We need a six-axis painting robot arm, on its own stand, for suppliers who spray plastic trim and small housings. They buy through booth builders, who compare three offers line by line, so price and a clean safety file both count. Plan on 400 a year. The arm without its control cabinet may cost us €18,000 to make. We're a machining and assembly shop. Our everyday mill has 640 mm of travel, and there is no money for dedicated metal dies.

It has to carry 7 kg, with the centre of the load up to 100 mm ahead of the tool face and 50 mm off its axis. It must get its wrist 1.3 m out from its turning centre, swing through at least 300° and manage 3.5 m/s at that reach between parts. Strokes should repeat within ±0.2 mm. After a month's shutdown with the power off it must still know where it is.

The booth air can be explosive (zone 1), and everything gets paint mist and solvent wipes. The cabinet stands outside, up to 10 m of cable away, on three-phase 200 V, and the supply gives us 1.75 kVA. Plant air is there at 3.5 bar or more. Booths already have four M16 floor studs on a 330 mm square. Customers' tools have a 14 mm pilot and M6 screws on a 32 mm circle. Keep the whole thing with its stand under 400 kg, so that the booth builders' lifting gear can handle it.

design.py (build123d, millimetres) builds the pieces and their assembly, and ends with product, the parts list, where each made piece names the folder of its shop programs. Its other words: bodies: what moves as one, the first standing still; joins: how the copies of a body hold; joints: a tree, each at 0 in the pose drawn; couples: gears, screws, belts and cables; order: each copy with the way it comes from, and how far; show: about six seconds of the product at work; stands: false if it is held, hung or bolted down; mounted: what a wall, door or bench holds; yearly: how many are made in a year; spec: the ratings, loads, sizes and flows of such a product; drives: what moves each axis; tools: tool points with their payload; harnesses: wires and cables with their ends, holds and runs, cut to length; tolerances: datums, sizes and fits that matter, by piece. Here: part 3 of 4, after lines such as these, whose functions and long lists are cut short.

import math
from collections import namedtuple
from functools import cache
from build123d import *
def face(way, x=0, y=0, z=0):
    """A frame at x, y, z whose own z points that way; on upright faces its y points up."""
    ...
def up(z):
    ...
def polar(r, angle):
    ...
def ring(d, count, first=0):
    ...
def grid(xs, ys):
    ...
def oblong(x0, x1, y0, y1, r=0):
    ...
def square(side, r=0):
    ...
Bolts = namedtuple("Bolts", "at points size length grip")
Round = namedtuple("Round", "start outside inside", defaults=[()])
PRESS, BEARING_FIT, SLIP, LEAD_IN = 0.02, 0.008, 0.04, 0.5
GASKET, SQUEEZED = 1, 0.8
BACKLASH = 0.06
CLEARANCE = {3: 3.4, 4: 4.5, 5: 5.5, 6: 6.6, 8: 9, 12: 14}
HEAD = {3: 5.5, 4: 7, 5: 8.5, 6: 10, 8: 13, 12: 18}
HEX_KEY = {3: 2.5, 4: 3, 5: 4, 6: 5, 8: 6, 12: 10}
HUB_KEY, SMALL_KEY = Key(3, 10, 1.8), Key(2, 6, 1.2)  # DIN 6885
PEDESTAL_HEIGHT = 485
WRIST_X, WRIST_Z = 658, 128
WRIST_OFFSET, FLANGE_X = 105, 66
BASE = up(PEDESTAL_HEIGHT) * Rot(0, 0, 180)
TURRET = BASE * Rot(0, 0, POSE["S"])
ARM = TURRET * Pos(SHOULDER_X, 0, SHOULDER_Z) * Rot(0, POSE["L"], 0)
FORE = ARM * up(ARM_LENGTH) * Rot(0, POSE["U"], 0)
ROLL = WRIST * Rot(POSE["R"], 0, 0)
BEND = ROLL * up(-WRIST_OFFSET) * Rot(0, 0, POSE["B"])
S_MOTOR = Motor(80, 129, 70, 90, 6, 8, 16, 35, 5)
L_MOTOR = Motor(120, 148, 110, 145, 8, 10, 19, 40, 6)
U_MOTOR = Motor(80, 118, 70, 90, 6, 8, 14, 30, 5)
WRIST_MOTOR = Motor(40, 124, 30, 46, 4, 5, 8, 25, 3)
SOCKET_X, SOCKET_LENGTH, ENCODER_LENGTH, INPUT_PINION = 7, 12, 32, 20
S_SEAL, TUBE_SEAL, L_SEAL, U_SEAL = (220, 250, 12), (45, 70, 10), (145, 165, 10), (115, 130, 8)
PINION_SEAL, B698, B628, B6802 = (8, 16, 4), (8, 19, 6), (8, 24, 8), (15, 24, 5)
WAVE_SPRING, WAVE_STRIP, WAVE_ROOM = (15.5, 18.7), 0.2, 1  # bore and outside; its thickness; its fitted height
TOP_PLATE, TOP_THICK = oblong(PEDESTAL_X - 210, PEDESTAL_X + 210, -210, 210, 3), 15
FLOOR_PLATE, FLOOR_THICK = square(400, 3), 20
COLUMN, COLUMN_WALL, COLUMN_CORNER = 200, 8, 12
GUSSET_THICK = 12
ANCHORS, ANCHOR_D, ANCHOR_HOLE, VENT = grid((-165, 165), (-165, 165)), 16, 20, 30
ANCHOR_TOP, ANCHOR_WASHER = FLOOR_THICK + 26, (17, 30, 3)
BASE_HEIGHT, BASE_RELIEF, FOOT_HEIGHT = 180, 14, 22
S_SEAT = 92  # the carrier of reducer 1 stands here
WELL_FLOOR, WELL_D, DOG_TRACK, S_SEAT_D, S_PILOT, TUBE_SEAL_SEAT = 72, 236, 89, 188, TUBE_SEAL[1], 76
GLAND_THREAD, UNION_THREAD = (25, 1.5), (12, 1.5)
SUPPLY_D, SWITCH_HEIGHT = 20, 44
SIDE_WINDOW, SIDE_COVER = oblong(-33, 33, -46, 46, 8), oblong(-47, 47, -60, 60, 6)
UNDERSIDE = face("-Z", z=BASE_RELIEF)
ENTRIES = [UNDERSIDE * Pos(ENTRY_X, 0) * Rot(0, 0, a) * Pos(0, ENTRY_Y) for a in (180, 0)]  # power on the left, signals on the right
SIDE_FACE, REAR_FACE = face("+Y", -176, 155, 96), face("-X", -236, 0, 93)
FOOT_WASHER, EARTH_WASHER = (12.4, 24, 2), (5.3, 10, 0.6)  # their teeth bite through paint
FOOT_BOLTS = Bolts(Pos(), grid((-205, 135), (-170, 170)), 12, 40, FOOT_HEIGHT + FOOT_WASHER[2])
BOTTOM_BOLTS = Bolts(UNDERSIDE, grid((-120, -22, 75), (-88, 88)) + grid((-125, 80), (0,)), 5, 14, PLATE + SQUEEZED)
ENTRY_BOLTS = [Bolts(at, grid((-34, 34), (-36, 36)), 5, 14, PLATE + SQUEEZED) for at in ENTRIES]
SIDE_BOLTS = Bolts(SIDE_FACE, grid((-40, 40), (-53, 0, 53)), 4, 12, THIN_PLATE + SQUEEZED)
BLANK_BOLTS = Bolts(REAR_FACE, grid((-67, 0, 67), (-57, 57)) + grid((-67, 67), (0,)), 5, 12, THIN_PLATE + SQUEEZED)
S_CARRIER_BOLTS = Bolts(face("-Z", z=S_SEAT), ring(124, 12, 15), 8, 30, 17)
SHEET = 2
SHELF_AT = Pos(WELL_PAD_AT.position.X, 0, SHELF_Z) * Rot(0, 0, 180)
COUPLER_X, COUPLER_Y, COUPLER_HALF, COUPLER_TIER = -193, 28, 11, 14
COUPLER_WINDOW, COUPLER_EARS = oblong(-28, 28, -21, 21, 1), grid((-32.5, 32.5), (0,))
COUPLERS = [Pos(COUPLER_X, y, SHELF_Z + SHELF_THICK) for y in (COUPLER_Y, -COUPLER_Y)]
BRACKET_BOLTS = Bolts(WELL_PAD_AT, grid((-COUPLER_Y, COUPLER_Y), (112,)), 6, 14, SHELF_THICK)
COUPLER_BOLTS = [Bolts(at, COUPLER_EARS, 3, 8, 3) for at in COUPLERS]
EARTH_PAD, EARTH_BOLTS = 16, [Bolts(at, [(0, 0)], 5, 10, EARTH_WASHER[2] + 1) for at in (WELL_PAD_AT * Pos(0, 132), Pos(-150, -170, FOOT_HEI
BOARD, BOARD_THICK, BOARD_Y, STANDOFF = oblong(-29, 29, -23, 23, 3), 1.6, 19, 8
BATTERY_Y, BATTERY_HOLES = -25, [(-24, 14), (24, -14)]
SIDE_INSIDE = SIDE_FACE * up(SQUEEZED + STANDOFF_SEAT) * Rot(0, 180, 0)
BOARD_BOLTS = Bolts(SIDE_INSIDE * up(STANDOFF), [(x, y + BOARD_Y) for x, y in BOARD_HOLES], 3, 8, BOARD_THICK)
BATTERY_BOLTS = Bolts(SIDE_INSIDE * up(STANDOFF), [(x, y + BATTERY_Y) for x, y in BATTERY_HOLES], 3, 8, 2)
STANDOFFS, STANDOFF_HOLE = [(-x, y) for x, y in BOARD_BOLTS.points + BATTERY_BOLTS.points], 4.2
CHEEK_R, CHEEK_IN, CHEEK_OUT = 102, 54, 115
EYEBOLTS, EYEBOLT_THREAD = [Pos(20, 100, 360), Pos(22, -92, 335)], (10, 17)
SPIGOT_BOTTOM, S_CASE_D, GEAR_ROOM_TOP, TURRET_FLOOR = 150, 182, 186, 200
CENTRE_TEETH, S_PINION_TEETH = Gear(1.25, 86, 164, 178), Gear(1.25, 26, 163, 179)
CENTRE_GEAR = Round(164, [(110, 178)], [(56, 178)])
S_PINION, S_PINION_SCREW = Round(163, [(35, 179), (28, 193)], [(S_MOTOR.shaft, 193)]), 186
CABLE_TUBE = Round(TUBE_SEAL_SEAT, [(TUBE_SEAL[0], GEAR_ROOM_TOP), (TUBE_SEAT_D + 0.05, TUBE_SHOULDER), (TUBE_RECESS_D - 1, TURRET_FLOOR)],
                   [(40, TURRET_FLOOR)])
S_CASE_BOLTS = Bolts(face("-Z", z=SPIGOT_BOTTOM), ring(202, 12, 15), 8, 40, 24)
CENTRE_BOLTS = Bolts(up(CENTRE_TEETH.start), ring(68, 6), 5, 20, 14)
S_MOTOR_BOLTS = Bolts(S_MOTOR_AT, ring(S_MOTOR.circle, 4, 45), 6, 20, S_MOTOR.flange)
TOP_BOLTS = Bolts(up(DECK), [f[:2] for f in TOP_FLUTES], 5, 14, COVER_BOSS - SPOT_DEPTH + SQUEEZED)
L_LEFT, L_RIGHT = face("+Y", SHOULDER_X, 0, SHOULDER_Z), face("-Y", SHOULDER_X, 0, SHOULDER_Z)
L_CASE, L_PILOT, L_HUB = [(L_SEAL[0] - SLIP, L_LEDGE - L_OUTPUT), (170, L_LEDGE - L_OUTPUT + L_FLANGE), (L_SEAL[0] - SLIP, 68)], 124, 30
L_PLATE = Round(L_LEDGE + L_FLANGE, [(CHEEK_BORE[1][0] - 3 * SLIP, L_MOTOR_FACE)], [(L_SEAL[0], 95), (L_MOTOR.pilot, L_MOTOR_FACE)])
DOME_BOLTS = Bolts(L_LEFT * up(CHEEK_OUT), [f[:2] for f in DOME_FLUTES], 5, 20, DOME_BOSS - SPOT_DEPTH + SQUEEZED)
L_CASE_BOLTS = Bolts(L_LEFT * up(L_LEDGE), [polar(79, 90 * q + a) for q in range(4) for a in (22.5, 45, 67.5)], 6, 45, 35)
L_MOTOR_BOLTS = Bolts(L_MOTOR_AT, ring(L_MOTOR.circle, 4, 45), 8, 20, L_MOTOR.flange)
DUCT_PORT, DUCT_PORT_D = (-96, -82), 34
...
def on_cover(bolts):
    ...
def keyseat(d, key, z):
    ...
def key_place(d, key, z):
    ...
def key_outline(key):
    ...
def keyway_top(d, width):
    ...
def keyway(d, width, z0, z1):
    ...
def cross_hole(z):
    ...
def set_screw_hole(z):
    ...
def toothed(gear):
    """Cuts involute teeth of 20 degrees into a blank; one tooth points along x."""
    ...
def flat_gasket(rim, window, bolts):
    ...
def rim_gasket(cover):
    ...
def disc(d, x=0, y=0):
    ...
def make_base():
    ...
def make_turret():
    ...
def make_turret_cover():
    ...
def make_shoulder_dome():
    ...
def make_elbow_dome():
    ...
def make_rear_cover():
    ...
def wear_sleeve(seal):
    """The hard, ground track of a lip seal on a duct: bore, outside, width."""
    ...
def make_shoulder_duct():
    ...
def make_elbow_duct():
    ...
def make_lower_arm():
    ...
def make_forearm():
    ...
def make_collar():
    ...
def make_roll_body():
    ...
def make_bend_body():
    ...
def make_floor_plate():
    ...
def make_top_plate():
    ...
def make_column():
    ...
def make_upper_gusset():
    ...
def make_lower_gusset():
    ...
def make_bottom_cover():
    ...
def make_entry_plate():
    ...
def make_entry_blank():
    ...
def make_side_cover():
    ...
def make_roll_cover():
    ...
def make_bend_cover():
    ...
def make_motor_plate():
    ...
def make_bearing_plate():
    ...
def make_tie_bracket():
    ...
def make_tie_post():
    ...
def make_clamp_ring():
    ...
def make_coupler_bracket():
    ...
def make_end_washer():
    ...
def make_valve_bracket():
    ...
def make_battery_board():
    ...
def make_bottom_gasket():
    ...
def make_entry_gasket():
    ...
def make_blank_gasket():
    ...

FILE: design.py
def make_side_gasket():
    return flat_gasket(SIDE_COVER, SIDE_WINDOW, SIDE_BOLTS)


def make_roll_gasket():
    return flat_gasket(ROLL_COVER, disc(WRIST_WINDOW), ROLL_COVER_BOLTS)


def make_bend_gasket():
    return flat_gasket(BEND_COVER, disc(WRIST_WINDOW), BEND_COVER_BOLTS)


def make_cap_gasket():
    return flat_gasket(disc(CAP_D), disc(CAP_BORE), CAP_BOLTS)


def make_turret_gasket():
    return rim_gasket(make_turret_cover())


def make_shoulder_gasket():
    return rim_gasket(make_shoulder_dome())


def make_elbow_gasket():
    return rim_gasket(make_elbow_dome())


def make_rear_gasket():
    return rim_gasket(make_rear_cover())


# ======== Stops, liners and the purge lance

def make_stop_dog():
    inner, outer = DOG_RADII
    with BuildPart() as part:
        for half, underside in DOG_STEPS:
            pad(Pos(), oblong(0, outer + 1, -half, half), underside, DOG_TOP)
        rod(Rot(0, 0, 180), 2 * outer, 0, DOG_TOP, KEEP)
        rod(Rot(0, 0, 180), 2 * inner, 0, DOG_TOP, CUT)
        cleared(seen_from(DOG_AT, DOG_BOLTS))
    return part.part


def make_stop_slide():
    with BuildPart() as part:
        turned(STOP_SLIDE)
        pad(face("+X"), square(2 * SLIDE_HALF), SLIDE_FLAT, SLIDE_BORE, CUT)
        bored(face("+X"), STOP_PIN.start, [(STOP_PIN.outside[0][0] - 2 * PRESS, SLIDE_FLAT)])
    return part.part


def make_stop_pin():
    return plain(STOP_PIN)


def make_turret_buffer():
    return plain(S_BUFFER)


def make_buffer_cap():
    with BuildPart() as part:
        turned(BUFFER_CAP)
        cleared(BUFFER_BOLTS._replace(at=Pos()), 7)
    return part.part


def buffer_pad(buffer):
    with BuildPart() as part:
        pad(Pos(), buffer.plan, 0, buffer.thick)
        cleared(buffer.bolts, buffer.thick)
    return part.part


def make_stop_pad():
    return buffer_pad(STOP_PAD)


def make_elbow_pad():
    return buffer_pad(ELBOW_PAD)


def make_fold_pad():
    return buffer_pad(FOLD_PAD)


def port_liner(opening, z0, z1):
    with BuildPart() as part:
        pad(Pos(), inset(opening, LINER_PLAY), z0, z1)
        pad(Pos(), inset(opening, LINER_WALL), z0, z1, CUT)
        fillet([edge for end in part.faces().filter_by(Plane.XY) for edge in end.inner_wires()[0].edges()], LINER_ROUND)
    return part.part


def make_shoulder_liner():
    return port_liner(disc(DUCT_PORT_D), *SHOULDER_LINER)


def make_elbow_liner():
    return port_liner(TAB_OPENING, *ELBOW_LINER)


def make_purge_lance():
    crank = LANCE_CRANK.length
    with BuildPart() as part:
        with BuildLine(Plane.XZ) as path:
            FilletPolyline((0, 0), (0, LANCE_LEAD), (crank, LANCE_LEAD + crank / math.tan(math.radians(LANCE_ANGLE))), (crank, LANCE_REACH), radius=LANCE_BEND)
        with BuildSketch():
            Circle(LANCE_D / 2)
            Circle(LANCE_D / 2 - LANCE_WALL, mode=CUT)
        sweep(path=path.line)
        rod(face("+X", crank, 0, LANCE_REACH - LANCE_VENT[1]), LANCE_VENT[0], -LANCE_D, LANCE_D, CUT)
    return part.part


# ======== Turned pieces

def make_centre_gear():
    with BuildPart() as part:
        turned(CENTRE_GEAR)
        toothed(CENTRE_TEETH)
        cleared(CENTRE_BOLTS)
    return part.part


def make_turret_pinion():
    with BuildPart() as part:
        turned(S_PINION)
        toothed(S_PINION_TEETH)
        keyway(S_MOTOR.shaft, S_MOTOR.key, *ends(S_PINION))
        rod(face("-X", z=S_PINION_SCREW), 5, 0, 15, CUT)
    return part.part


def make_cable_tube():
    with BuildPart() as part:
        turned(CABLE_TUBE)
    return part.part


def make_shoulder_motor_plate():
    with BuildPart() as part:
        turned(L_PLATE)
        cleared(seen_from(L_LEFT, L_CASE_BOLTS), 12)
        tapped(seen_from(L_LEFT, L_MOTOR_BOLTS))
        drilled(L_LEFT.inverse() * CHEEK_PORT.at, GREASE_WAY, CHEEK_R / 2)
    return part.part


def make_round_cap():
    with BuildPart() as part:
        turned(CAP)
        cleared(on_cover(CAP_BOLTS), 6)
    return part.part


def make_drive_shaft():
    with BuildPart() as part:
        turned(DRIVE_SHAFT)
        for z in DRIVE_PINS:
            cross_hole(z)
    return part.part


def pinion_shaft(axis):
    with BuildPart() as part:
        turned(PINION_SHAFTS[axis])
        toothed(PINION_TEETH[axis])
        cross_hole(TAIL_PIN)
    return part.part


def make_roll_pinion():
    return pinion_shaft("R")


def make_bend_pinion():
    return pinion_shaft("B")


def make_twist_pinion():
    return pinion_shaft("T")


def keyed_gear(blank, teeth, screw):
    with BuildPart() as part:
        turned(blank)
        toothed(teeth)
        keyway(blank.inside[0][0], HUB_KEY.width, *ends(blank))
        set_screw_hole(screw)
    return part.part


def make_roll_gear():
    return keyed_gear(ROLL_GEAR, WRIST_TEETH["R"], ROLL_SCREW)


def make_bend_gear():
    return keyed_gear(BEND_GEAR, WRIST_TEETH["B"], BEND_SCREW)


def make_twist_gear():
    with BuildPart() as part:
        turned(TWIST_GEAR)
        toothed(WRIST_TEETH["T"])
        cross_hole(TWIST_PIN)
    return part.part


def make_roll_hub():
    with BuildPart() as part:
        turned(ROLL_HUB)
        cleared(R_CARRIER_BOLTS, 9)
        cleared(seen_from(face("+X"), ROLL_BOLTS), 5)
        homing_dot("Roll hub")
    return part.part


def make_bend_tube():
    with BuildPart() as part:
        turned(BEND_TUBE)
        keyseat(B6802[0], HUB_KEY, BEND_KEY_AT)
        keyseat(INPUT_D, HUB_KEY, MITRE_KEY_AT)
    return part.part


def make_tube_spacer():
    with BuildPart() as part:
        turned(TUBE_SPACER)
    return part.part


def mitre_end(at):
    """The key seat and the tapped hole in a shaft's end, for the small mitre gear that stands at this frame."""
    pad(at * key_place(SHAFT_D, SMALL_KEY, SMALL_KEY_AT), key_outline(SMALL_KEY), 0, SMALL_KEY.width, CUT)
    tapped(*on(at, END_BOLT))


def make_twist_shaft():
    with BuildPart() as part:
        turned(TWIST_SHAFT)
        cross_hole(TWIST_PIN)
        mitre_end(Pos())
    return part.part


def make_idler_shaft():
    with BuildPart() as part:
        turned(IDLER)
        for at in IDLER_ENDS:
            mitre_end(at)
    return part.part


def make_nose():
    with BuildPart() as part:
        spun(Pos(), NOSE_CONE + contour(NOSE.start, NOSE.inside, inside=True)[::-1])
        cleared(seen_from(face("+X"), NOSE_BOLTS), 13)
        homing_dot("Nose")
    return part.part


def make_tool_flange():
    with BuildPart() as part:
        turned(TOOL_FLANGE)
        cleared(FLANGE_BOLTS, 12)
        tapped(FLANGE_HOLES)
        rods(FLANGE_HOLES.at, TOOL_DOWELS, TOOL_DOWEL[0] + PRESS, -TOOL_DOWEL_DEPTH, 0, CUT)
        homing_dot("Tool flange")
    return part.part


def make_gun_holder():
    with BuildPart() as part:
        turned(GUN_HOLDER)
        cleared(HOLDER_BOLTS)
        rods(HOLDER_BOLTS.at, TOOL_DOWELS, TOOL_DOWEL[0] - PRESS, 0, HOLDER_BOLTS.grip, CUT)
        pad(GUN_AT, oblong(-5, 5, -5, -GUN_FLAT), -GUN_SEAT, GUN_SEAT, CUT)
    return part.part


# ======== Bought drives

def stator_end(motor):
    return round(0.55 * motor.length)


def socket_half(motor):
    """The power socket is wider on the two motors that have two contacts for each phase."""
    return SOCKET_X + 4.5 * (motor in (S_MOTOR, L_MOTOR))


def motor_stator(motor):
    with BuildPart() as part:
        pad(Pos(), square(motor.frame, motor.frame / 12), 0, motor.flange)
        rod(Pos(), motor.pilot - SLIP, -2.5, 0)
        rod(Pos(), motor.frame - 2, motor.flange, stator_end(motor))
        half = socket_half(motor)
        pad(Pos(-half, motor.frame / 2), oblong(-half, half, -10, 10), stator_end(motor) - SOCKET_LENGTH, stator_end(motor))
        rod(Pos(), motor.shaft + 0.1, -2.5, stator_end(motor), CUT)
        rod(Pos(), motor.frame / 2 + 1, motor.flange + 5, stator_end(motor), CUT)
        rods(Pos(), ring(motor.circle, 4 if motor.frame > 40 else 2, 45), CLEARANCE[motor.screw], 0, motor.flange, CUT)
    return part.part


def motor_rotor(motor):
    with BuildPart() as part:
        turned(Round(-motor.shaft_length, [(motor.shaft - PRESS, motor.flange + 5.2), (motor.frame / 2, stator_end(motor) - 0.2),
                                           (motor.shaft - PRESS, motor.length - 12)]))
        pad(Pos(), oblong(0, keyway_top(motor.shaft, motor.key) - 0.3, SLIP - motor.key / 2, motor.key / 2 - SLIP), 2 - motor.shaft_length, -8)
        if motor in (L_MOTOR, U_MOTOR):
            tapped(shaft_bolt(motor))
    return part.part


def shaft_bolt(motor):
    return Bolts(face("-Z", z=-motor.shaft_length), [(0, 0)], 5, 30, INPUT_PINION)


def motor_brake(motor):
    with BuildPart() as part:
        end = motor.length - ENCODER_LENGTH
        turned(Round(stator_end(motor), [(motor.frame - 4, end)], [(motor.shaft + 0.1, end)]))
    return part.part


def motor_encoder(motor):
    start = motor.length - ENCODER_LENGTH
    with BuildPart() as part:
        spun(Pos(), [(0, start), (motor.frame / 4 + 7, start), (motor.frame / 4 + 7, motor.length, 4), (0, motor.length)])
        pad(Pos(SOCKET_X, 0), oblong(-5, 5, 0, motor.frame / 2 + 10), start, start + SOCKET_LENGTH - 4)
        rod(Pos(), motor.shaft + 1, start, motor.length - 11, CUT)
    return part.part


def grease_windows(circle, back):
    """A cycloidal reducer is open at its input end."""
    rods(Pos(), ring(circle, 3), 20, back - 8, back, CUT)


def make_turret_reducer_case():
    with BuildPart() as part:
        turned(Round(S_SEAT + 4, [(S_CASE_D - 3 * SLIP, SPIGOT_BOTTOM - S_CASE_BOLTS.grip), (218, SPIGOT_BOTTOM), (S_CASE_D - 3 * SLIP, 160)], [(160, 152), (80.1, 160)]))
        cleared(S_CASE_BOLTS)
        grease_windows(130, 160)
    return part.part


def make_turret_reducer_carrier():
    with BuildPart() as part:
        turned(Round(S_SEAT - 5, [(S_PILOT - SLIP, S_SEAT), (159.9, 151.9)], [(50, 121.9), (88.1, 151.9)]))
        tapped(S_CARRIER_BOLTS)
    return part.part


def make_turret_reducer_input():
    with BuildPart() as part:
        turned(Round(122, [(88, 151.9), (80, CENTRE_TEETH.start), (56 - SLIP, 170)], [(50, 170)]))
        tapped(CENTRE_BOLTS)
    return part.part


def reducer_case(outside, pilot, hub, bolts):
    back = outside[-1][1]
    with BuildPart() as part:
        turned(Round(4, outside, [(pilot + 0.1, 12), (pilot + 8.1, 26), (pilot + 0.1, back - 6), (hub + 0.5, back)]))
        cleared(bolts)
        grease_windows((pilot + hub) / 2, back)
    return part.part


def reducer_carrier(back, pilot, hub, bolts):
    with BuildPart() as part:
        turned(Round(0, [(pilot - SLIP, 12.1), (pilot + 8, 25.9), (pilot - SLIP, back - 6.1)]))
        rod(Pos(), hub + 0.5, 16, back, CUT)
        tapped(bolts)
    return part.part


def input_pinion(motor, hub):
    """The reducer's own input gear, on the motor's shaft."""
    tip = -motor.shaft_length
    with BuildPart() as part:
        turned(Round(tip - INPUT_PINION, [(hub - 10, tip - 4), (hub, -4)], [(CLEARANCE[5], tip), (motor.shaft, -4)]))
        keyway(motor.shaft, motor.key, tip, -4)
    return part.part


def make_wrist_reducer_case():
    with BuildPart() as part:
        turned(UNIT_CASE)
        tapped(seen_from(R_UNIT, R_CASE_BOLTS))
        cleared(seen_from(B_UNIT, B_CASE_BOLTS), 6)
    return part.part


def make_wrist_reducer_carrier():
    with BuildPart() as part:
        turned(UNIT_CARRIER)
        tapped(seen_from(R_UNIT, R_CARRIER_BOLTS))
    return part.part


def make_wrist_reducer_input():
    with BuildPart() as part:
        turned(UNIT_INPUT)
        keyseat(INPUT_D, HUB_KEY, MITRE_KEY_AT - B_OUTPUT)
    return part.part


def make_flange_reducer_case():
    with BuildPart() as part:
        turned(T_CASE)
        cleared(seen_from(face("+X") * T_UNIT, NOSE_BOLTS))
    return part.part


def make_flange_reducer_carrier():
    with BuildPart() as part:
        turned(T_CARRIER)
        rod(Pos(), 30.1, 12, 21, CUT)
        tapped(seen_from(T_UNIT, FLANGE_BOLTS))
    return part.part


def make_flange_reducer_input():
    with BuildPart() as part:
        turned(T_INPUT)
        mitre_end(up(T_OUTPUT))
    return part.part


def jaws(first, count, z0, z1, mode):
    for k in range(count):
        pad(Rot(0, 0, first + 360 * k / count), [polar(5.6, -22), polar(12, -22), polar(12, 22), polar(5.6, 22)], z0, z1, mode)


def coupling_hub(bore, first):
    """Half of a jaw coupling whose middle is the origin."""
    start = COUPLING_GAP / 2
    rod(Pos(), COUPLING_D, start, start + COUPLING_HUB)
    jaws(first, 2, 1 - start, start, Mode.ADD)
    rod(Pos(), COUPLING_D, -start, start + COUPLING_HUB, KEEP)
    rod(Pos(), bore, start, start + COUPLING_HUB, CUT)


def make_motor_hub():
    with BuildPart() as part:
        coupling_hub(WRIST_MOTOR.shaft, 90)
        keyway(WRIST_MOTOR.shaft, WRIST_MOTOR.key, 0, 2 * HUB_MIDDLE)
        set_screw_hole(HUB_MIDDLE)
    return part.part


def make_shaft_hub():
    with BuildPart() as part:
        coupling_hub(COUPLING_BORE, 0)
        cross_hole(HUB_MIDDLE)
    return part.part


def make_spider():
    half = COUPLING_GAP / 2
    with BuildPart() as part:
        rod(Pos(), COUPLING_D - 0.5, -half, half)
        jaws(0, 4, -half, half, CUT)
    return part.part


def mitre(gear):
    """A straight bevel gear of 45 degrees with full-depth teeth, involute on the back cone; one tooth points along x."""
    m, slant = gear.module, math.sqrt(0.5)
    cone = m * gear.teeth / 2 / slant
    base, root, tip, toe = cone * math.cos(math.radians(20)), cone - 1.25 * m, cone + 1.2 * m, 1 - gear.width / cone

    def on_cone(height, share=1):
        return share * slant * (cone + height), share * slant * (height - cone)

    def involute(r):
        angle = math.acos(min(1, base / r))
        return math.tan(angle) - angle

    def flank(r, side, share):
        tooth = (math.pi * m / 2 - BACKLASH) / (2 * cone) + involute(cone) - involute(r)
        radius, z = on_cone(r - cone)
        point = Vector(*polar(radius, side * (180 / gear.teeth - math.degrees(tooth) / slant)), z)
        return point * (share * cone / point.dot(Vector(slant, 0, -slant)))

    def section(share):
        foot = max(base, root)
        edges = [Edge.make_three_point_arc(*(flank(r, s, share) for r in (foot, cone, tip))) for s in (1, -1)]
        edges += [Edge.make_line(flank(root, s, share), flank(foot, s, share)) for s in (1, -1) if foot > root]
        return Wire(edges + [Edge.make_line(flank(r, 1, share), flank(r, -1, share)) for r in (root, tip)])

    spun(Pos(), [(gear.bore / 2, gear.back), (gear.hub / 2, gear.back), (gear.hub / 2, gear.shoulder), (cone / slant + gear.shoulder, gear.shoulder),
                 on_cone(m), on_cone(m, toe), (toe * cone / slant + gear.front, gear.front), (gear.bore / 2, gear.front)])
    gap = Solid.make_loft([section(toe - 0.03), section(1.03)], ruled=True)
    add([Rot(0, 0, (k + 0.5) * 360 / gear.teeth) * gap for k in range(gear.teeth)], mode=CUT)


def make_large_mitre():
    with BuildPart() as part:
        mitre(LARGE_MITRE)
        keyway(LARGE_MITRE.bore, HUB_KEY.width, LARGE_MITRE.back, LARGE_MITRE.front)
        set_screw_hole(MITRE_SCREW)
    return part.part


def make_small_mitre():
    with BuildPart() as part:
        mitre(SMALL_MITRE)
        keyway(SMALL_MITRE.bore, SMALL_KEY.width, SMALL_MITRE.back, SMALL_MITRE.front)
    return part.part


# ======== Standard parts

def hexagon(across_flats):
    return ring(across_flats / math.cos(math.pi / 6), 6)


@cache
def cap_screw(size, length):
    r, head = size / 2, HEAD[size] / 2
    with BuildPart() as part:
        spun(Pos(), [(0, -length), (r - 0.5, -length), (r, 0.5 - length), (r, 0), (head, 0), (head, 0.9 * size), (head - 0.08 * size, size), (0, size)])
        pad(Pos(), hexagon(HEX_KEY[size]), 0.45 * size, size, CUT)
    return part.part


@cache
def sunk_screw(size, length):
    r, head = size / 2, 1.12 * size
    with BuildPart() as part:
        spun(Pos(), [(0, -length), (r - 0.3, -length), (r, 0.3 - length), (r, r - head), (head, 0), (0, 0)])
        pad(Pos(), hexagon(HEX_KEY[size] - 0.5), -0.44 * size, 0, CUT)
    return part.part


def set_screw(size, length):
    with BuildPart() as part:
        spun(Pos(), [(0, -length), (0.38 * size, -length), (size / 2, 0.12 * size - length), (size / 2, 0), (0, 0)])
        pad(Pos(), hexagon(size / 2), -0.39 * length, 0, CUT)
    return part.part


def plain(piece):
    with BuildPart() as part:
        turned(piece)
    return part.part


def sleeve(bore, outside, width):
    with BuildPart() as part:
        rod(Pos(), outside, 0, width)
        rod(Pos(), bore, 0, width, CUT)
    return part.part


def raceway(bore, outside, width, play=0):
    return up(width / 2) * Solid.make_torus((bore + outside) / 4, 0.09 * (outside - bore) + 0.4 + play)


def inner_ring(bore, outside, width, share=0.32):
    with BuildPart() as part:
        add(sleeve(bore, bore + share * (outside - bore), width))
        add(raceway(bore, outside, width, 0.06), mode=CUT)
    return part.part


def outer_ring(bore, outside, width, share=0.32):
    with BuildPart() as part:
        add(sleeve(bore + share * (outside - bore) + 0.2, outside, width))
        add(raceway(bore, outside, width))
    return part.part


def lip_seal(bore, outside, width):
    r, back = bore / 2, outside / 2
    with BuildPart() as part:
        spun(Pos(), [(r + 1, 0), (back, 0), (back, width), (back - 1.2, width), (back - 1.2, 1.2), (r + 2, 1.2), (r + 1.4, 0.7 * width), (r, 0.7 * width), (r, 0.5 * width)])
    return part.part


def make_wave_spring():
    """Three waves; it is drawn 0.1 into the bearing and into the floor of the seat."""
    swing = (WAVE_ROOM - WAVE_STRIP) / 2 + 0.1
    rims = [Edge.make_spline([Vector(*polar(d / 2, a), polar(swing, 3 * a)[0] - WAVE_STRIP / 2) for a in range(0, 360, 15)], periodic=True) for d in WAVE_SPRING]
    with BuildPart() as part:
        add(Solid.extrude(Face.make_surface_from_curves(*rims), (0, 0, WAVE_STRIP)))
    return part.part


def parallel_key(key):
    with BuildPart() as part:
        pad(Pos(), key_outline(key), 0, key.width)
    return part.part


def fitting(thread, reach, across_flats, nut, body, length, bore):
    """A gland, union, plug or push fitting: its thread points to -z."""
    with BuildPart() as part:
        rod(Pos(), thread, -reach, 0)
        pad(Pos(), hexagon(across_flats), 0, nut)
        spun(Pos(), [(0, nut), (body / 2, nut), (body / 2, length, min(body / 6, (length - nut) / 2)), (0, length)])
        if bore:
            rod(Pos(), bore, -reach, length, CUT)
    return part.part


def make_eyebolt():
    with BuildPart() as part:
        turned(Round(-EYEBOLT_THREAD[1], [(EYEBOLT_THREAD[0], 0), (25, 7)]))
        add(face("+Y", z=23) * Solid.make_torus(17.5, 5))
    return part.part

def make_anchor_nut():
    with BuildPart() as part:
        pad(Pos(), hexagon(24), 0, 14.8)
        spun(Pos(), [(ANCHOR_D / 2, 0), (11.9, 0), (14, 1.5), (14, 13.3), (11.9, 14.8), (ANCHOR_D / 2, 14.8)], KEEP)
    return part.part


def make_coupler():
    with BuildPart() as part:
        pad(Pos(), inset(COUPLER_WINDOW, 0.5), -COUPLER_HALF, COUPLER_HALF)
        pad(Pos(), oblong(-36, 36, -6, 6, 2), 0, COUPLER_BOLTS[0].grip)
        rods(Pos(), COUPLER_EARS, CLEARANCE[3], 0, COUPLER_BOLTS[0].grip, CUT)
    return part.part


def make_battery():
    with BuildPart() as part:
        pad(Pos(), oblong(-29, 29, -18, 18, 4), 0, BATTERY_BOLTS.grip)
        pad(face("+X"), oblong(-9, 9, 1, 19, 5), -27, 27)
        rods(Pos(), BATTERY_HOLES, CLEARANCE[3], 0, BATTERY_BOLTS.grip, CUT)
    return part.part


def make_pressure_switch():
    with BuildPart() as part:
        turned(Round(-8, [(UNION_THREAD[0], 8), (SWITCH_D, SWITCH_HEIGHT)]))
        pad(Pos(), hexagon(19), 0, 8)
        rod(Pos(), 8, -8, 16, CUT)
        rod(up(SWITCH_HEIGHT), EXHAUST_THREAD[0], -INLET_REACH - 3, 0, CUT)
    return part.part


def make_flow_switch():
    return fitting(EXHAUST_THREAD[0], INLET_REACH, 19, 8, SWITCH_D, FLOW_SWITCH_HEIGHT, 8)


def make_valve_block():
    with BuildPart() as part:
        pad(Pos(), oblong(-MANIFOLD_END, MANIFOLD_END, -VALVE_SIDE / 2, VALVE_SIDE / 2, 3), 0, MANIFOLD_HEIGHT)
        for x in VALVES:
            tapered(Pos(x, 0), square(VALVE_SIDE - 1, 3), [(MANIFOLD_HEIGHT, 0), (VALVE_HEIGHT - 2, 0), (VALVE_HEIGHT, 2)])
            for head in (face("+Y", x, VALVE_SIDE / 2, MANIFOLD_HEIGHT / 2) * Pos(*p) for p in VALVE_HEADS):
                rod(head, HEAD[3], 0, 1)
                pad(head, hexagon(HEX_KEY[3]), -0.5, 1, CUT)
        for bolts in (VALVE_FOOT_BOLTS, VALVE_PORTS, VALVE_OUTLETS):
            tapped(bolts)
        for line, at in INLETS_AT.items():
            rod(at, INLETS[line][0], -INLET_REACH - 3, 0, CUT)
    return part.part


def inlet_fitting(line):
    size, _, body, bore = INLETS[line]
    return fitting(size, INLET_REACH, body, 6, body, FITTING_LENGTH, bore)


def pipe_clamp(plan, height, bore, bolts):
    with BuildPart() as part:
        pad(Pos(), plan, 0, height)
        rod(face("+Y", z=height / 2), bore, -20, 20, CUT)
        cleared(bolts, height)
    return part.part


def make_tube_strap():
    with BuildPart() as part:
        for wall, mode in ((1.2, Mode.ADD), (0, CUT)):
            rod(up(STRAP_Z), 2 * (COLLAR_RIM - 0.3 + wall), -2.4, 2.4, mode)
            rod(Pos(STRAP_EYE, 0, STRAP_Z) * face("+Y"), STRAP_EYE_D + 2 * wall, -2.4, 2.4, mode)
    return part.part


def make_spray_gun():
    with BuildPart() as part:
        pad(Pos(), oblong(-11, 11, -9, 28, 4), -8, 16)
        spun(Pos(0, 12), [(0, 16), (10, 16), (10, 26), (5, 30), (1.5, 33), (0, 33)])
        rod(Pos(), 8, -GUN_SEAT, GUN_SEAT, CUT)
        rods(face("-Y"), grid((0,), GUN_SCREWS), GUN_SCREW[0], 0, 9, CUT)
        tapped(GUN_PORTS)
    return part.part


# ======== Screws: name, the body that they ride on, and their joints in the product's frame
#
# Screws and plugs go in with thread locker, which also seals those whose holes go through.
# Metal joints that hold in grease or purge air, and have no gasket, get liquid gasket.

SCREWS = {
    "Foot bolt": ("base", on(BASE, FOOT_BOLTS)),
    "Bottom screw": ("base", on(BASE, BOTTOM_BOLTS)),
    "Entry screw": ("base", on(BASE, *ENTRY_BOLTS)),
    "Blank screw": ("base", on(BASE, BLANK_BOLTS)),
    "Side screw": ("base", on(BASE, SIDE_BOLTS)),
    "Bracket screw": ("base", on(BASE, BRACKET_BOLTS)),
    "Coupler screw": ("base", on(BASE, *COUPLER_BOLTS)),
    "Buffer cap screw": ("base", on(BASE, BUFFER_BOLTS)),
    "Earth screw": ("base", on(BASE, *EARTH_BOLTS)),
    "Board screw": ("base", on(BASE, BOARD_BOLTS, BATTERY_BOLTS)),
    "Turret carrier screw": ("base", on(BASE, S_CARRIER_BOLTS)),
    "Turret case screw": ("turret", on(TURRET, S_CASE_BOLTS._replace(points=[p for p in S_CASE_BOLTS.points if p not in DOG_BOLTS.points]))),
    "Dog screw": ("turret", on(TURRET, DOG_BOLTS)),
    "Stop pad screw": ("turret", [bolts for at in L_STOPS for bolts in on(TURRET * at, STOP_PAD.bolts)]),
    "Elbow pad screw": ("arm", on(ARM * U_STOPS[0], ELBOW_PAD.bolts) + on(ARM * U_STOPS[1], FOLD_PAD.bolts)),
    "Centre gear screw": ("centre gear", on(TURRET, CENTRE_BOLTS)),
    "Turret motor screw": ("turret", on(TURRET, S_MOTOR_BOLTS)),
    "Turret cover screw": ("turret", on(TURRET, TOP_BOLTS)),
    "Shoulder case screw": ("turret", on(TURRET, L_CASE_BOLTS)),
    "Shoulder motor screw": ("turret", on(TURRET, L_MOTOR_BOLTS)),
    "Shoulder shaft screw": ("shoulder rotor", on(MOTORS["L"], shaft_bolt(L_MOTOR))),
    "Shoulder dome screw": ("turret", on(TURRET, DOME_BOLTS)),
    "Shoulder duct screw": ("turret", on(TURRET, DUCT_BOLTS)),
    "Shoulder carrier screw": ("arm", on(ARM, L_CARRIER_BOLTS)),
    "Elbow case screw": ("arm", on(ARM, U_CASE_BOLTS)),
    "Elbow motor screw": ("arm", on(ARM, U_MOTOR_BOLTS)),
    "Elbow shaft screw": ("elbow rotor", on(MOTORS["U"], shaft_bolt(U_MOTOR))),
    "Elbow dome screw": ("arm", on(ARM, ELBOW_BOLTS)),
    "Elbow duct screw": ("arm", on(ARM, TAB_BOLTS)),
    "Cap screw": ("arm", on(ARM, CAP_BOLTS)),
    "Elbow carrier screw": ("forearm", on(FORE, U_CARRIER_BOLTS)),
    "Wrist motor screw": ("forearm", on(FORE, *WRIST_MOTOR_BOLTS)),
    "Motor plate screw": ("forearm", on(FORE, MOTOR_PLATE_BOLTS)),
    "Rear cover screw": ("forearm", on(FORE, REAR_BOLTS)),
    "Valve bracket screw": ("forearm", on(FORE, VALVE_BOLTS)),
    "Valve screw": ("forearm", on(FORE * VALVE_BLOCK, VALVE_FOOT_BOLTS)),
    "Duct clamp screw": ("turret", on(HOSE_CLAMPS[0], CLAMP_BOLTS)),
    "Guide screw": ("arm", on(ARM * ARM_GUIDE, GUIDE_BOLTS)),
    "Beam clamp screw": ("forearm", on(HOSE_CLAMPS[1], CLAMP_BOLTS)),
    "Collar screw": ("forearm", on(COLLAR, COLLAR_BOLTS)),
    "Bearing plate screw": ("forearm", on(COLLAR, BEARING_PLATE_BOLTS)),
    "Roll case screw": ("forearm", on(COLLAR, R_CASE_BOLTS)),
    "Roll carrier screw": ("roll", on(SPINDLE, R_CARRIER_BOLTS)),
    "Roll screw": ("roll", on(ROLL, ROLL_BOLTS)),
    "Bend case screw": ("roll", on(ROLL, B_CASE_BOLTS)),
    "Roll cover screw": ("roll", on(ROLL, ROLL_COVER_BOLTS)),
    "Bend screw": ("bend", on(BEND, BEND_BOLTS)),
    "Nose screw": ("bend", on(BEND, NOSE_BOLTS)),
    "Bend cover screw": ("bend", on(BEND, BEND_COVER_BOLTS)),
    "Flange screw": ("flange", on(FLANGE, FLANGE_BOLTS)),
    "Holder screw": ("flange", on(FLANGE, HOLDER_BOLTS)),
}
SUNK = ("Side screw", "Roll cover screw", "Bend cover screw")


def screws(name):
    model = sunk_screw if name in SUNK else cap_screw
    return [b.at * Pos(x, y, b.grip) * model(b.size, b.length) for b in SCREWS[name][1] for x, y in b.points]


if __name__ == "__main__":
    on_gasket, under_cover = up(SQUEEZED), up((SQUEEZED - GASKET) / 2)
    quarters = [PEDESTAL * Rot(0, 0, 90 * k) * face("-Y", COLUMN / 2, GUSSET_THICK / 2) for k in range(4)]
    anchors = [PEDESTAL * Pos(x, y, -PEDESTAL_HEIGHT) for x, y in ANCHORS]
    wrist_motors = [MOTORS[axis] for axis in SHAFTS]
    wrist_pads = [ROLL * ROLL_COVER_BOLTS.at, BEND * BEND_COVER_BOLTS.at]
    # Each pinion's front bearing, then its rear one; the twist shaft's two; the idler's upper one.
    seats_698 = ([line * up(z) for z in (GEAR_ROOM_END, PLATE_BEARING) for line in LINES.values()]
                 + [SPINDLE * up(TAIL_BEARING), SPINDLE * up(HEAD_BEARING), ROLL * up(HEAD_BEARING)])
    wave_inputs = [SPINDLE * R_UNIT, B_SHAFT * B_UNIT]
    seats_6802 = [SPINDLE * up(TUBE_BEARING), SPINDLE * up(BEND_TUBE.start)]
    foot_dowels = [at * Pos(x, y) for at, points in ((TURRET * DUCT_BOLTS.at, DUCT_DOWELS), (ARM * TAB_BOLTS.at, TAB_DOWELS)) for x, y in points]

    def placed(places, piece):
        return [place * piece for place in places]

    assembly = Compound(children=[
        PEDESTAL * up(-PEDESTAL_HEIGHT) * make_floor_plate(),  # Floor plate-1
        PEDESTAL * up(FLOOR_THICK - PEDESTAL_HEIGHT) * make_column(),  # Column-1
        BASE * make_top_plate(),  # Top plate-1
        *placed([q * Pos(0, -TOP_THICK) for q in quarters], make_upper_gusset()),  # Upper gusset
        *placed([q * Pos(0, FLOOR_THICK - PEDESTAL_HEIGHT) for q in quarters], make_lower_gusset()),  # Lower gusset
        *placed(anchors, plain(Round(0, [(ANCHOR_D, ANCHOR_TOP)]))),  # Anchor
        *placed([at * up(FLOOR_THICK) for at in anchors], sleeve(*ANCHOR_WASHER)),  # Anchor washer
        *placed([at * up(FLOOR_THICK + ANCHOR_WASHER[2]) for at in anchors], make_anchor_nut()),  # Anchor nut

        BASE * make_base(),  # Base-1
        BASE * UNDERSIDE * under_cover * make_bottom_gasket(),  # Bottom gasket-1
        BASE * UNDERSIDE * on_gasket * make_bottom_cover(),  # Bottom cover-1
        *placed([BASE * at * under_cover for at in ENTRIES], make_entry_gasket()),  # Entry gasket
        *placed([BASE * at * on_gasket for at in ENTRIES], make_entry_plate()),  # Entry plate
        BASE * REAR_FACE * under_cover * make_blank_gasket(),  # Blank gasket-1
        BASE * REAR_FACE * on_gasket * make_entry_blank(),  # Entry blank-1
        BASE * SIDE_FACE * under_cover * make_side_gasket(),  # Side gasket-1
        BASE * SIDE_FACE * on_gasket * make_side_cover(),  # Side cover-1
        *placed(GLANDS, fitting(GLAND_THREAD[0], 8, 30, 8, 30, 34, SUPPLY_D + 0.2)),  # Cable gland
        UNION * fitting(UNION_THREAD[0], 14, 17, 6, 15, 22, 6),  # Air union-1
        SWITCH * make_pressure_switch(),  # Pressure switch-1
        FLOW_SWITCH * make_flow_switch(),  # Flow switch-1
        *placed([BASE * bolts.at for bolts in EARTH_BOLTS], sleeve(*EARTH_WASHER)),  # Earth washer
        *placed([BASE * Pos(x, y, FOOT_HEIGHT) for x, y in FOOT_BOLTS.points], sleeve(*FOOT_WASHER)),  # Foot washer
        BASE * SHELF_AT * make_coupler_bracket(),  # Coupler bracket-1
        BASE * COUPLERS[0] * make_coupler(),  # Power coupler-1
        BASE * COUPLERS[1] * make_coupler(),  # Signal coupler-1
        *placed([BASE * SIDE_INSIDE * Pos(-x, y) for x, y in STANDOFFS], sleeve(3, STANDOFF_HOLE, STANDOFF)),  # Standoff
        BASE * SIDE_INSIDE * Pos(0, BOARD_Y, STANDOFF) * make_battery_board(),  # Battery board-1
        BASE * SIDE_INSIDE * Pos(0, BATTERY_Y, STANDOFF) * make_battery(),  # Battery-1
        *placed([at for name, at in TIE_LEGS.items() if "bracket" in name], make_tie_bracket()),  # Tie bracket
        *placed([at for name, at in TIE_LEGS.items() if "post" in name], make_tie_post()),  # Tie post
        *placed([at * up(SHEET) for at in TIES], cap_screw(5, 8)),  # Tie screw

        BASE * up(BASE_HEIGHT - 1) * FLIP * lip_seal(*S_SEAL),  # Turret seal-1
        BASE * up(TUBE_SEAL_SEAT) * lip_seal(*TUBE_SEAL),  # Tube seal-1
        BASE * S_STOP * make_stop_slide(),  # Stop slide-1
        BASE * S_STOP * face("+X") * make_stop_pin(),  # Stop pin-1
        *placed([BASE * S_STOP * side * up(SLIDE_HALF - 0.2) for side in (FLIP, Pos())], make_turret_buffer()),  # Turret buffer
        BASE * BUFFER_BOLTS.at * make_buffer_cap(),  # Buffer cap-1
        TURRET * DOG_AT * make_stop_dog(),  # Stop dog-1
        *placed([TURRET * at for at in L_STOPS], make_stop_pad()),  # Stop pad
        BASE * make_turret_reducer_carrier(),  # Turret reducer carrier-1
        TURRET * make_turret_reducer_case(),  # Turret reducer case-1
        TURRET * make_turret_reducer_input(),  # Turret reducer input-1
        TURRET * make_centre_gear(),  # Centre gear-1
        S_ROTOR * up(-TURRET_FLOOR) * make_turret_pinion(),  # Turret pinion-1
        S_ROTOR * face("-X", -S_MOTOR.shaft / 2 - 6, 0, S_PINION_SCREW - TURRET_FLOOR) * set_screw(5, 6),  # Pinion set screw-1
        MOTORS["S"] * motor_stator(S_MOTOR),  # Turret stator-1
        S_ROTOR * motor_rotor(S_MOTOR),  # Turret rotor-1
        MOTORS["S"] * motor_brake(S_MOTOR),  # Turret brake-1
        MOTORS["S"] * motor_encoder(S_MOTOR),  # Turret encoder-1
        TURRET * make_turret(),  # Turret-1
        TURRET * make_cable_tube(),  # Cable tube-1
        TURRET * TOP_BOLTS.at * under_cover * make_turret_gasket(),  # Turret gasket-1
        TURRET * TOP_BOLTS.at * on_gasket * make_turret_cover(),  # Turret cover-1
        *placed([TURRET * at for at in EYEBOLTS], make_eyebolt()),  # Eyebolt

        TURRET * L_REDUCER * reducer_case(L_CASE, L_PILOT, L_HUB, seen_from(L_REDUCER, L_CASE_BOLTS)),  # Shoulder reducer case-1
        ARM * L_CARRIER * reducer_carrier(L_CASE[-1][1], L_PILOT, L_HUB, seen_from(L_CARRIER, L_CARRIER_BOLTS)),  # Shoulder reducer carrier-1
        MOTORS["L"] * input_pinion(L_MOTOR, L_HUB),  # Shoulder reducer input-1
        TURRET * L_LEFT * make_shoulder_motor_plate(),  # Shoulder motor plate-1
        MOTORS["L"] * motor_stator(L_MOTOR),  # Shoulder stator-1
        MOTORS["L"] * motor_rotor(L_MOTOR),  # Shoulder rotor-1
        MOTORS["L"] * motor_brake(L_MOTOR),  # Shoulder brake-1
        MOTORS["L"] * motor_encoder(L_MOTOR),  # Shoulder encoder-1
        TURRET * DOME_BOLTS.at * under_cover * make_shoulder_gasket(),  # Shoulder gasket-1
        TURRET * DOME_BOLTS.at * on_gasket * make_shoulder_dome(),  # Shoulder dome-1
        *placed([at * up(1 - FOOT_DOWEL_DEPTH) for at in foot_dowels], plain(Round(0, [(FOOT_DOWEL, 2 * FOOT_DOWEL_DEPTH - 2)]))),  # Duct dowel
        TURRET * DUCT_AT * make_shoulder_duct(),  # Shoulder duct-1
        TURRET * DUCT_BOLTS.at * Pos(*DUCT_PORT) * make_shoulder_liner(),  # Shoulder liner-1
        TURRET * DUCT_AT * FLIP * sleeve(*wear_sleeve(L_SEAL)),  # Shoulder wear sleeve-1
        *placed([ARM * face("-Y", y=ARM_HALF - 1), ARM * face("+Y", y=HUB_RIGHT)], lip_seal(*L_SEAL)),  # Shoulder seal

        ARM * make_lower_arm(),  # Lower arm-1
        ARM * U_STOPS[0] * make_elbow_pad(),  # Elbow pad-1
        ARM * U_STOPS[1] * make_fold_pad(),  # Fold pad-1
        ARM * TAB_BOLTS.at * Pos(*TAB_PORT) * make_elbow_liner(),  # Elbow liner-1
        ARM * CAP_AT * under_cover * make_cap_gasket(),  # Cap gasket-1
        ARM * CAP_AT * on_gasket * make_round_cap(),  # Round cap-1
        ARM * U_REDUCER * reducer_case(U_CASE, U_PILOT, U_HUB, seen_from(U_REDUCER, U_CASE_BOLTS)),  # Elbow reducer case-1
        FORE * U_CARRIER * reducer_carrier(U_CASE[-1][1], U_PILOT, U_HUB, seen_from(U_CARRIER, U_CARRIER_BOLTS)),  # Elbow reducer carrier-1
        MOTORS["U"] * input_pinion(U_MOTOR, U_HUB),  # Elbow reducer input-1
        MOTORS["U"] * motor_stator(U_MOTOR),  # Elbow stator-1
        MOTORS["U"] * motor_rotor(U_MOTOR),  # Elbow rotor-1
        MOTORS["U"] * motor_brake(U_MOTOR),  # Elbow brake-1
        MOTORS["U"] * motor_encoder(U_MOTOR),  # Elbow encoder-1
        ARM * ELBOW_BOLTS.at * under_cover * make_elbow_gasket(),  # Elbow gasket-1
        ARM * ELBOW_BOLTS.at * on_gasket * make_elbow_dome(),  # Elbow dome-1
        ARM * KEYHOLE_AT * make_elbow_duct(),  # Elbow duct-1
        ARM * KEYHOLE_AT * FLIP * sleeve(*wear_sleeve(U_SEAL)),  # Elbow wear sleeve-1
        *placed([FORE * face("+Y", y=FORE_RIGHT + 1), FORE * face("-Y", y=FORE_LEFT - 1)], lip_seal(*U_SEAL)),  # Elbow seal
        *placed([at * up(-2.5) for at in GREASE_PLUGS], set_screw(PORT_THREAD[0], 7)),  # Grease plug

        FORE * make_forearm(),  # Forearm-1
        FORE * face("+Y", y=FORE_WEB) * make_clamp_ring(),  # Clamp ring-1
        *placed([FORE * WEB_PLUGS.at * Pos(x, y) for x, y in WEB_PLUGS.points], set_screw(WEB_PLUGS.size, WEB_PLUGS.length)),  # Web plug
        FORE * REAR_AT * under_cover * make_rear_gasket(),  # Rear gasket-1
        FORE * REAR_AT * on_gasket * make_rear_cover(),  # Rear cover-1
        FORE * MOTOR_PLATE_AT * make_motor_plate(),  # Motor plate-1
        FORE * LANCE_AT * make_purge_lance(),  # Purge lance-1
        *placed(NOZZLES, fitting(BOX_NOZZLE.size, BOX_NOZZLE.length, 10, 4, 10, NOZZLE_LENGTH, 2.5)),  # Purge nozzle
        *placed(wrist_motors, motor_stator(WRIST_MOTOR)),  # Wrist stator
        *placed([line * up(MOTOR_FACE - WRIST_X) * FLIP for line in LINES.values()], motor_rotor(WRIST_MOTOR)),  # Wrist rotor
        *placed(wrist_motors, motor_brake(WRIST_MOTOR)),  # Wrist brake
        *placed(wrist_motors, motor_encoder(WRIST_MOTOR)),  # Wrist encoder
        *placed([at * FLIP for at in COUPLINGS], make_motor_hub()),  # Motor hub
        *placed(COUPLINGS, make_spider()),  # Spider
        *placed(COUPLINGS, make_shaft_hub()),  # Shaft hub
        *placed(LINES.values(), make_drive_shaft()),  # Drive shaft

        COLLAR * make_collar(),  # Collar-1
        COLLAR * make_bearing_plate(),  # Bearing plate-1
        *placed([COLLAR * Pos(x, y, COLLAR_BACK + 8 - DOWEL_LENGTH) for x, y in DOWELS], plain(Round(0, [(DOWEL_D, DOWEL_LENGTH)]))),  # Dowel
        LINES["R"] * make_roll_pinion(),  # Roll pinion-1
        LINES["B"] * make_bend_pinion(),  # Bend pinion-1
        LINES["T"] * make_twist_pinion(),  # Twist pinion-1
        *placed([line * up(PLATE_FLOOR) for line in LINES.values()], lip_seal(*PINION_SEAL)),  # Pinion seal
        *placed([line * up(SPRING_FLOOR - WAVE_ROOM / 2) for line in LINES.values()], make_wave_spring()),  # Wave spring
        *placed(seats_698, inner_ring(*B698)),  # Bearing 698 inner
        *placed(seats_698, outer_ring(*B698)),  # Bearing 698 outer
        *placed(seats_6802, inner_ring(*B6802)),  # Bearing 6802 inner
        *placed(seats_6802, outer_ring(*B6802)),  # Bearing 6802 outer
        ROLL * up(IDLER_BEARING) * inner_ring(*B628),  # Bearing 628 inner-1
        ROLL * up(IDLER_BEARING) * outer_ring(*B628),  # Bearing 628 outer-1
        *placed([COLLAR * R_UNIT, ROLL * B_UNIT], make_wrist_reducer_case()),  # Wrist reducer case
        *placed([SPINDLE * R_UNIT, SWIVEL * B_UNIT], make_wrist_reducer_carrier()),  # Wrist reducer carrier
        *placed(wave_inputs, make_wrist_reducer_input()),  # Wrist reducer input
        SPINDLE * make_roll_hub(),  # Roll hub-1
        SPINDLE * make_roll_gear(),  # Roll gear-1
        SPINDLE * make_bend_tube(),  # Bend tube-1
        SPINDLE * make_tube_spacer(),  # Tube spacer-1
        SPINDLE * make_bend_gear(),  # Bend gear-1
        SPINDLE * make_twist_shaft(),  # Twist shaft-1
        SPINDLE * make_twist_gear(),  # Twist gear-1

        *placed([COLLAR * port.at * up(-1) for port in COLLAR_PORTS], set_screw(6, 6)),  # Collar plug
        *placed([SPINDLE * key_place(B6802[0], HUB_KEY, BEND_KEY_AT), SPINDLE * key_place(INPUT_D, HUB_KEY, MITRE_KEY_AT),
                 *[at * key_place(INPUT_D, HUB_KEY, MITRE_KEY_AT - B_OUTPUT) for at in wave_inputs]], parallel_key(HUB_KEY)),  # Hub key
        *placed([at * up(HUB_SCREW[1]) for at in HUB_SCREWS], set_screw(*HUB_SCREW)),  # Hub set screw
        *placed(LARGE_MITRES, make_large_mitre()),  # Large mitre
        *placed([at * up(LARGE_SEAT) for at in LARGE_MITRES], sleeve(INPUT_D, LARGE_MITRE.hub, SHIM)),  # Large shim
        *placed(SMALL_MITRES, make_small_mitre()),  # Small mitre
        *placed([at * up(SMALL_SEAT) for at in SMALL_MITRES], sleeve(SHAFT_D, SHAFT_SHOULDER, SHIM)),  # Small shim
        *placed([at * key_place(SHAFT_D, SMALL_KEY, SMALL_KEY_AT) for at in SMALL_MITRES], parallel_key(SMALL_KEY)),  # Small key
        *placed([at * up(SMALL_MITRE.front) for at in SMALL_MITRES], make_end_washer()),  # End washer
        *placed([at * END_BOLT.at * up(END_BOLT.grip) for at in SMALL_MITRES], cap_screw(END_BOLT.size, END_BOLT.length)),  # End screw
        *placed([at * up(-PIN_LENGTH / 2) for at in PINS], sleeve(1.8, PIN_D, PIN_LENGTH)),  # Cross pin

        ROLL * make_roll_body(),  # Roll body-1
        IDLER_AT * make_idler_shaft(),  # Idler shaft-1
        BEND * make_bend_body(),  # Bend body-1
        wrist_pads[0] * under_cover * make_roll_gasket(),  # Roll gasket-1
        wrist_pads[0] * on_gasket * make_roll_cover(),  # Roll cover-1
        wrist_pads[1] * under_cover * make_bend_gasket(),  # Bend gasket-1
        wrist_pads[1] * on_gasket * make_bend_cover(),  # Bend cover-1
        wrist_pads[0] * on_gasket * WRIST_PLUG.at * Pos(*WRIST_PLUG.points[0]) * fitting(WRIST_PLUG.size, WRIST_PLUG.length, 8, 3, 7, 4, 0),  # Wrist grease plug-1
        NOSE_AT * make_nose(),  # Nose-1
        NOSE_AT * T_UNIT * make_flange_reducer_case(),  # Flange reducer case-1
        FLANGE * T_UNIT * make_flange_reducer_carrier(),  # Flange reducer carrier-1
        T_SHAFT * T_UNIT * make_flange_reducer_input(),  # Flange reducer input-1
        FLANGE * make_tool_flange(),  # Tool flange-1

        FLANGE * make_gun_holder(),  # Gun holder-1
        FLANGE * Pos(*TOOL_DOWELS[0], FLANGE_X - TOOL_DOWEL[1] / 2) * plain(Round(0, [TOOL_DOWEL])),  # Tool dowel-1
        FLANGE * GUN_AT * make_spray_gun(),  # Spray gun-1
        *placed([FLANGE * GUN_AT * face("-Y", 0, -GUN_FLAT - GUN_SCREW[1], z) for z in GUN_SCREWS], set_screw(*GUN_SCREW)),  # Gun set screw
        FORE * VALVE_BRACKET_AT * make_valve_bracket(),  # Valve bracket-1
        COLLAR * make_tube_strap(),  # Tube strap-1
        FORE * VALVE_BLOCK * make_valve_block(),  # Valve block-1
        *placed(HOSE_CLAMPS, pipe_clamp(HOSE_CLAMP, HOSE_CLAMP_HEIGHT, HOSE_BUNDLE, CLAMP_BOLTS)),  # Hose clamp
        ARM * ARM_GUIDE * pipe_clamp(HOSE_GUIDE, HOSE_GUIDE_HEIGHT, GUIDE_BORE, GUIDE_BOLTS),  # Hose guide-1
        *placed(PILOT_FITTINGS + OUTLET_FITTINGS + GUN_FITTINGS, fitting(5, 4, 10, 4, 10, FITTING_LENGTH, 2.5)),  # Push fitting
        FORE * VALVE_BLOCK * INLETS_AT["paint"] * inlet_fitting("paint"),  # Paint fitting-1
        FORE * VALVE_BLOCK * INLETS_AT["air"] * inlet_fitting("air"),  # Air fitting-1

        *screws("Foot bolt"),  # Foot bolt
        *screws("Bottom screw"),  # Bottom screw
        *screws("Entry screw"),  # Entry screw
        *screws("Blank screw"),  # Blank screw
        *screws("Side screw"),  # Side screw
        *screws("Bracket screw"),  # Bracket screw
        *screws("Coupler screw"),  # Coupler screw
        *screws("Earth screw"),  # Earth screw
        *screws("Board screw"),  # Board screw
        *screws("Turret carrier screw"),  # Turret carrier screw
        *screws("Turret case screw"),  # Turret case screw
        *screws("Dog screw"),  # Dog screw
        *screws("Buffer cap screw"),  # Buffer cap screw
        *screws("Stop pad screw"),  # Stop pad screw
        *screws("Elbow pad screw"),  # Elbow pad screw
        *screws("Centre gear screw"),  # Centre gear screw
        *screws("Turret motor screw"),  # Turret motor screw
        *screws("Turret cover screw"),  # Turret cover screw
        *screws("Shoulder case screw"),  # Shoulder case screw
        *screws("Shoulder motor screw"),  # Shoulder motor screw
        *screws("Shoulder shaft screw"),  # Shoulder shaft screw
        *screws("Shoulder dome screw"),  # Shoulder dome screw
        *screws("Shoulder duct screw"),  # Shoulder duct screw
        *screws("Shoulder carrier screw"),  # Shoulder carrier screw
        *screws("Elbow case screw"),  # Elbow case screw
        *screws("Elbow motor screw"),  # Elbow motor screw
        *screws("Elbow shaft screw"),  # Elbow shaft screw
        *screws("Elbow dome screw"),  # Elbow dome screw
        *screws("Elbow duct screw"),  # Elbow duct screw
        *screws("Cap screw"),  # Cap screw
        *screws("Elbow carrier screw"),  # Elbow carrier screw
        *screws("Wrist motor screw"),  # Wrist motor screw
        *screws("Motor plate screw"),  # Motor plate screw
        *screws("Rear cover screw"),  # Rear cover screw
        *screws("Valve bracket screw"),  # Valve bracket screw
        *screws("Valve screw"),  # Valve screw
        *screws("Duct clamp screw"),  # Duct clamp screw
        *screws("Guide screw"),  # Guide screw
        *screws("Beam clamp screw"),  # Beam clamp screw
        *screws("Collar screw"),  # Collar screw
        *screws("Bearing plate screw"),  # Bearing plate screw
        *screws("Roll case screw"),  # Roll case screw
        *screws("Roll carrier screw"),  # Roll carrier screw
        *screws("Roll screw"),  # Roll screw
        *screws("Bend case screw"),  # Bend case screw
        *screws("Roll cover screw"),  # Roll cover screw
        *screws("Bend screw"),  # Bend screw
        *screws("Nose screw"),  # Nose screw
        *screws("Bend cover screw"),  # Bend cover screw
        *screws("Flange screw"),  # Flange screw
        *screws("Holder screw"),  # Holder screw
    ])


# ======== Wiring
#
# The controller stands in a cabinet outside the booth, on three-phase 200 V, 1.75 kVA, behind its 10 A breaker; each drive
# limits its motor's current. Its 24 V rail gives 5 A, and the six brakes take 3 A. The cabinet is left out. From it come:
#   Power cable   U, V, W and earth of each motor, from its own servo drive: 200 V; S 4.4 A, L 7 A, U 4.2 A and 1.6 A for
#                 each wrist axis, three times that at peak. S and L have two wires and two contacts of 13 A for each phase.
#                 Each brake, from its own relay output and 1 A fuse: 24 V, 0.5 A at most.
#   Signal cable  Each encoder: 5 V, 0.15 A (2 A fuse for all six), and a twisted data pair in a screen of its own, to its drive.
#                 Its 5 V pairs are thicker than the robot's own, for a way of up to 15 m
#   Switch cable  The pressure switch, 24 V, 10 mA, to a safety input through an intrinsic safety barrier. It stays outside
#                 the robot, and shares no cable, gland or plug with another circuit.
#   Flow cable    The flow switch, in the same way, to a second safety input.
#   Battery       3.6 V, Ex ia, as it stays live without the purge; 20 uA for each encoder, through a 125 mA fuse on the battery board in the base.
#   Earth         One core of the power cable to a bare pad inside the base, and a 6 mm2 lead from the booth's earth bar to
#                 another on a foot. The foot bolts' toothed washers earth the pedestal, each motor's own core the casting
#                 that carries it, and the conductive air tube the gun.
# Stop buttons, door switch and pressure switch open the cabinet's two contactors: the drives lose power and the brakes close.
# The encoders' 5 V and the drives' control power, which also feeds the data pairs, pass relays that close only after the purge
# and open whenever it fails.
# Purge air enters by the union at 3 bar. Four orifices share out 52 L/min: 14 to the shoulder dome, 13 to the elbow dome, and
# 25 to the forearm, half of this by the lance. It returns through the castings, lifts the pressure switch's exhaust valve, and
# leaves through the flow switch. The contactors close only after five minutes above 45 L/min, which a kinked pipe, one blocked
# orifice or a clogged exhaust prevents. The supply then drops to 0.1 bar, the valve shuts, and the pressure switch keeps watch.
# Paint and spray air each pass one valve of the block. Each valve has two pilot tubes: one opens it, and one sets its pressure.
# The inner harnesses are finished parts. Their motor plugs go one by one through the lined ports, and through each duct while
# that is still in the hand. Their ties lie behind the rear window, the turret cover, the shoulder duct, the elbow dome and the
# rear cover, and in the elbow duct: one on each side of each main axis.

def spot(frame, x=0, y=0, z=0):
    return [round(v, 3) for v in (frame * Pos(x, y, z)).position]


def way(frame, x=0, y=0, z=1):
    return [round(v, 7) for v in ((frame * Pos(x, y, z)).position - frame.position).normalized()]


def spots(frame, *points):
    return [spot(frame, *p) for p in points]


Servo = namedtuple("Servo", "joint copy motor amps wire side_by_side earth")
SERVOS = {"S": Servo("Turret", 1, S_MOTOR, 4.4, "AWG20", 2, "AWG18"), "L": Servo("Shoulder", 1, L_MOTOR, 7, "AWG18", 2, "AWG16"),
          "U": Servo("Elbow", 1, U_MOTOR, 4.2, "AWG18", 1, "AWG18"),
          **{axis: Servo("Wrist", k, WRIST_MOTOR, 1.6, "AWG22", 1, "AWG22") for k, axis in enumerate("RBT", 1)}}
PLUGS = {"main": ("SLU", COUPLER_TIER), "wrist": ("RBT", -COUPLER_TIER)}
# A lead: its net, the coupler's plug and pin, the motor and its pin, size, colour, amps
Lead = namedtuple("Lead", "net plug pin axis far size colour amps")


def leads(pins_of):
    return [Lead(f"{axis}_{net}", plug, pin, axis, far, *rest) for plug, (axes, _) in PLUGS.items()
            for pin, (axis, far, (net, *rest)) in enumerate(((axis, *entry) for axis in axes for entry in enumerate(pins_of(SERVOS[axis]), 1)), 1)]


def power_pins(servo):
    phases = [(net, servo.wire, colour, servo.amps / servo.side_by_side) for net, colour in zip("UVW", ("red", "white", "black"))]
    return phases * servo.side_by_side + [("PE", servo.earth, "green-yellow", 0), ("BRAKE", "AWG22", "yellow", 0.5), ("BRAKE0", "AWG22", "blue", 0.5)]


def encoder_pins(_):
    return [("5V", "AWG26", "red", 0.15), ("0V", "AWG26", "black", 0.15), ("D+", "AWG26", "blue", 0.02), ("D-", "AWG26", "white", 0.02), ("SCREEN", "AWG26", "grey", 0)]


POWER_LEADS, SIGNAL_LEADS = leads(power_pins), leads(encoder_pins)


def wire(lead, start, end):
    return [lead.net, start, end, f"{lead.size} PTFE flex {lead.colour}", lead.amps]


def wires(leads):
    return [wire(lead, f"{lead.plug}.{lead.pin}", f"{lead.axis}.{lead.far}") for lead in leads]


def data_pairs():
    return [{"kind": "screened twisted pair robot cable", "d": 2.6, "from": plug, "to": axis,
             "cores": [[lead.net, str(lead.pin), str(lead.far), lead.colour, lead.amps] for lead in SIGNAL_LEADS if lead.axis == axis and lead.far > 2]}
            for plug, (axes, _) in PLUGS.items() for axis in axes]


def coupler_ends(k, side):
    """The plugs on the cabinet's side (+1) or the robot's side (-1) of the power (0) or signal (1) coupler."""
    at, copy, housing = BASE * COUPLERS[k], ("Power coupler-1", "Signal coupler-1")[k], ("Mini-Fit 2x12", "Micro-Fit 2x8")[k]
    return {plug: {"on": copy, "by": housing, "at": spot(at, 0, (tier, -tier)[k], side * COUPLER_HALF), "out": way(at, 0, 0, side), "row": way(at, 1, 0, 0),
                   "keyed": "coding rib", "amps": (13, 5)[k]} for plug, (_, tier) in PLUGS.items()}


def motor_ends(part):
    found = {}
    for axis, servo in SERVOS.items():
        motor, power = servo.motor, part == "stator"
        x, z = (-socket_half(motor), stator_end(motor) - SOCKET_LENGTH) if power else (SOCKET_X, motor.length - ENCODER_LENGTH)
        found[axis] = {"on": f"{servo.joint} {part}-{servo.copy}", "at": spot(MOTORS[axis], x, motor.frame / 2 + 5, z), "out": way(MOTORS[axis], 0, 0, -1),
                       "row": way(MOTORS[axis], 1, 0, 0), "keyed": "coding rib", "fitted_in_place": True,
                       **({"by": f"Mini-Fit 2x{1 + 2 * servo.side_by_side}", "amps": 13} if power else {"by": "Micro-Fit 2x4"})}
    return found


def tie(copy, height, off, beside=0):
    """A tie on a leg's bar, with the bundle so far off its middle. Bundles run along the posts and the base's bracket, and cross the others."""
    leg = TIE_LEGS[copy]
    return {"tie": copy, "at": spot(leg, SHEET / 2 + off, beside, height), "along": way(leg) if "post" in copy or copy == "Tie bracket-1" else way(leg, 0, 1, 0)}


def trunk(off):
    """The way from tie to tie: up the turret's axis; through the shoulder duct into the arm's hub; through the elbow duct into the forearm."""
    return {"S": spots(BASE, (-60, off, 48), (-14, off, 56), (0, off, 100)) + spots(TURRET, (-off, 2, 190)),
            "turret": spots(TURRET, (-off, -2, 286), (6 - off, -22 - off, 277), (26, -24 - off, 256)),
            "L": spots(TURRET, (54, -24, 254 - off), (69, -44, 263 - off), (70, -76, 265 - off), (84, -92, 276 - off), (122, -96, 308 - off), (158, -76, 334 - off))
            + spots(ARM, (off, -36, 10)),
            "duct": spots(ARM, (off, 40, 495), (off, 86, 493), (off, 108, 512), (off - 6, 109, 556)),
            "U": spots(FORE, (6 + off, 86, 22), (28 + off, 74, 66))}


def sleeved(*via):
    return {"via": list(via), "cover": "braid"}
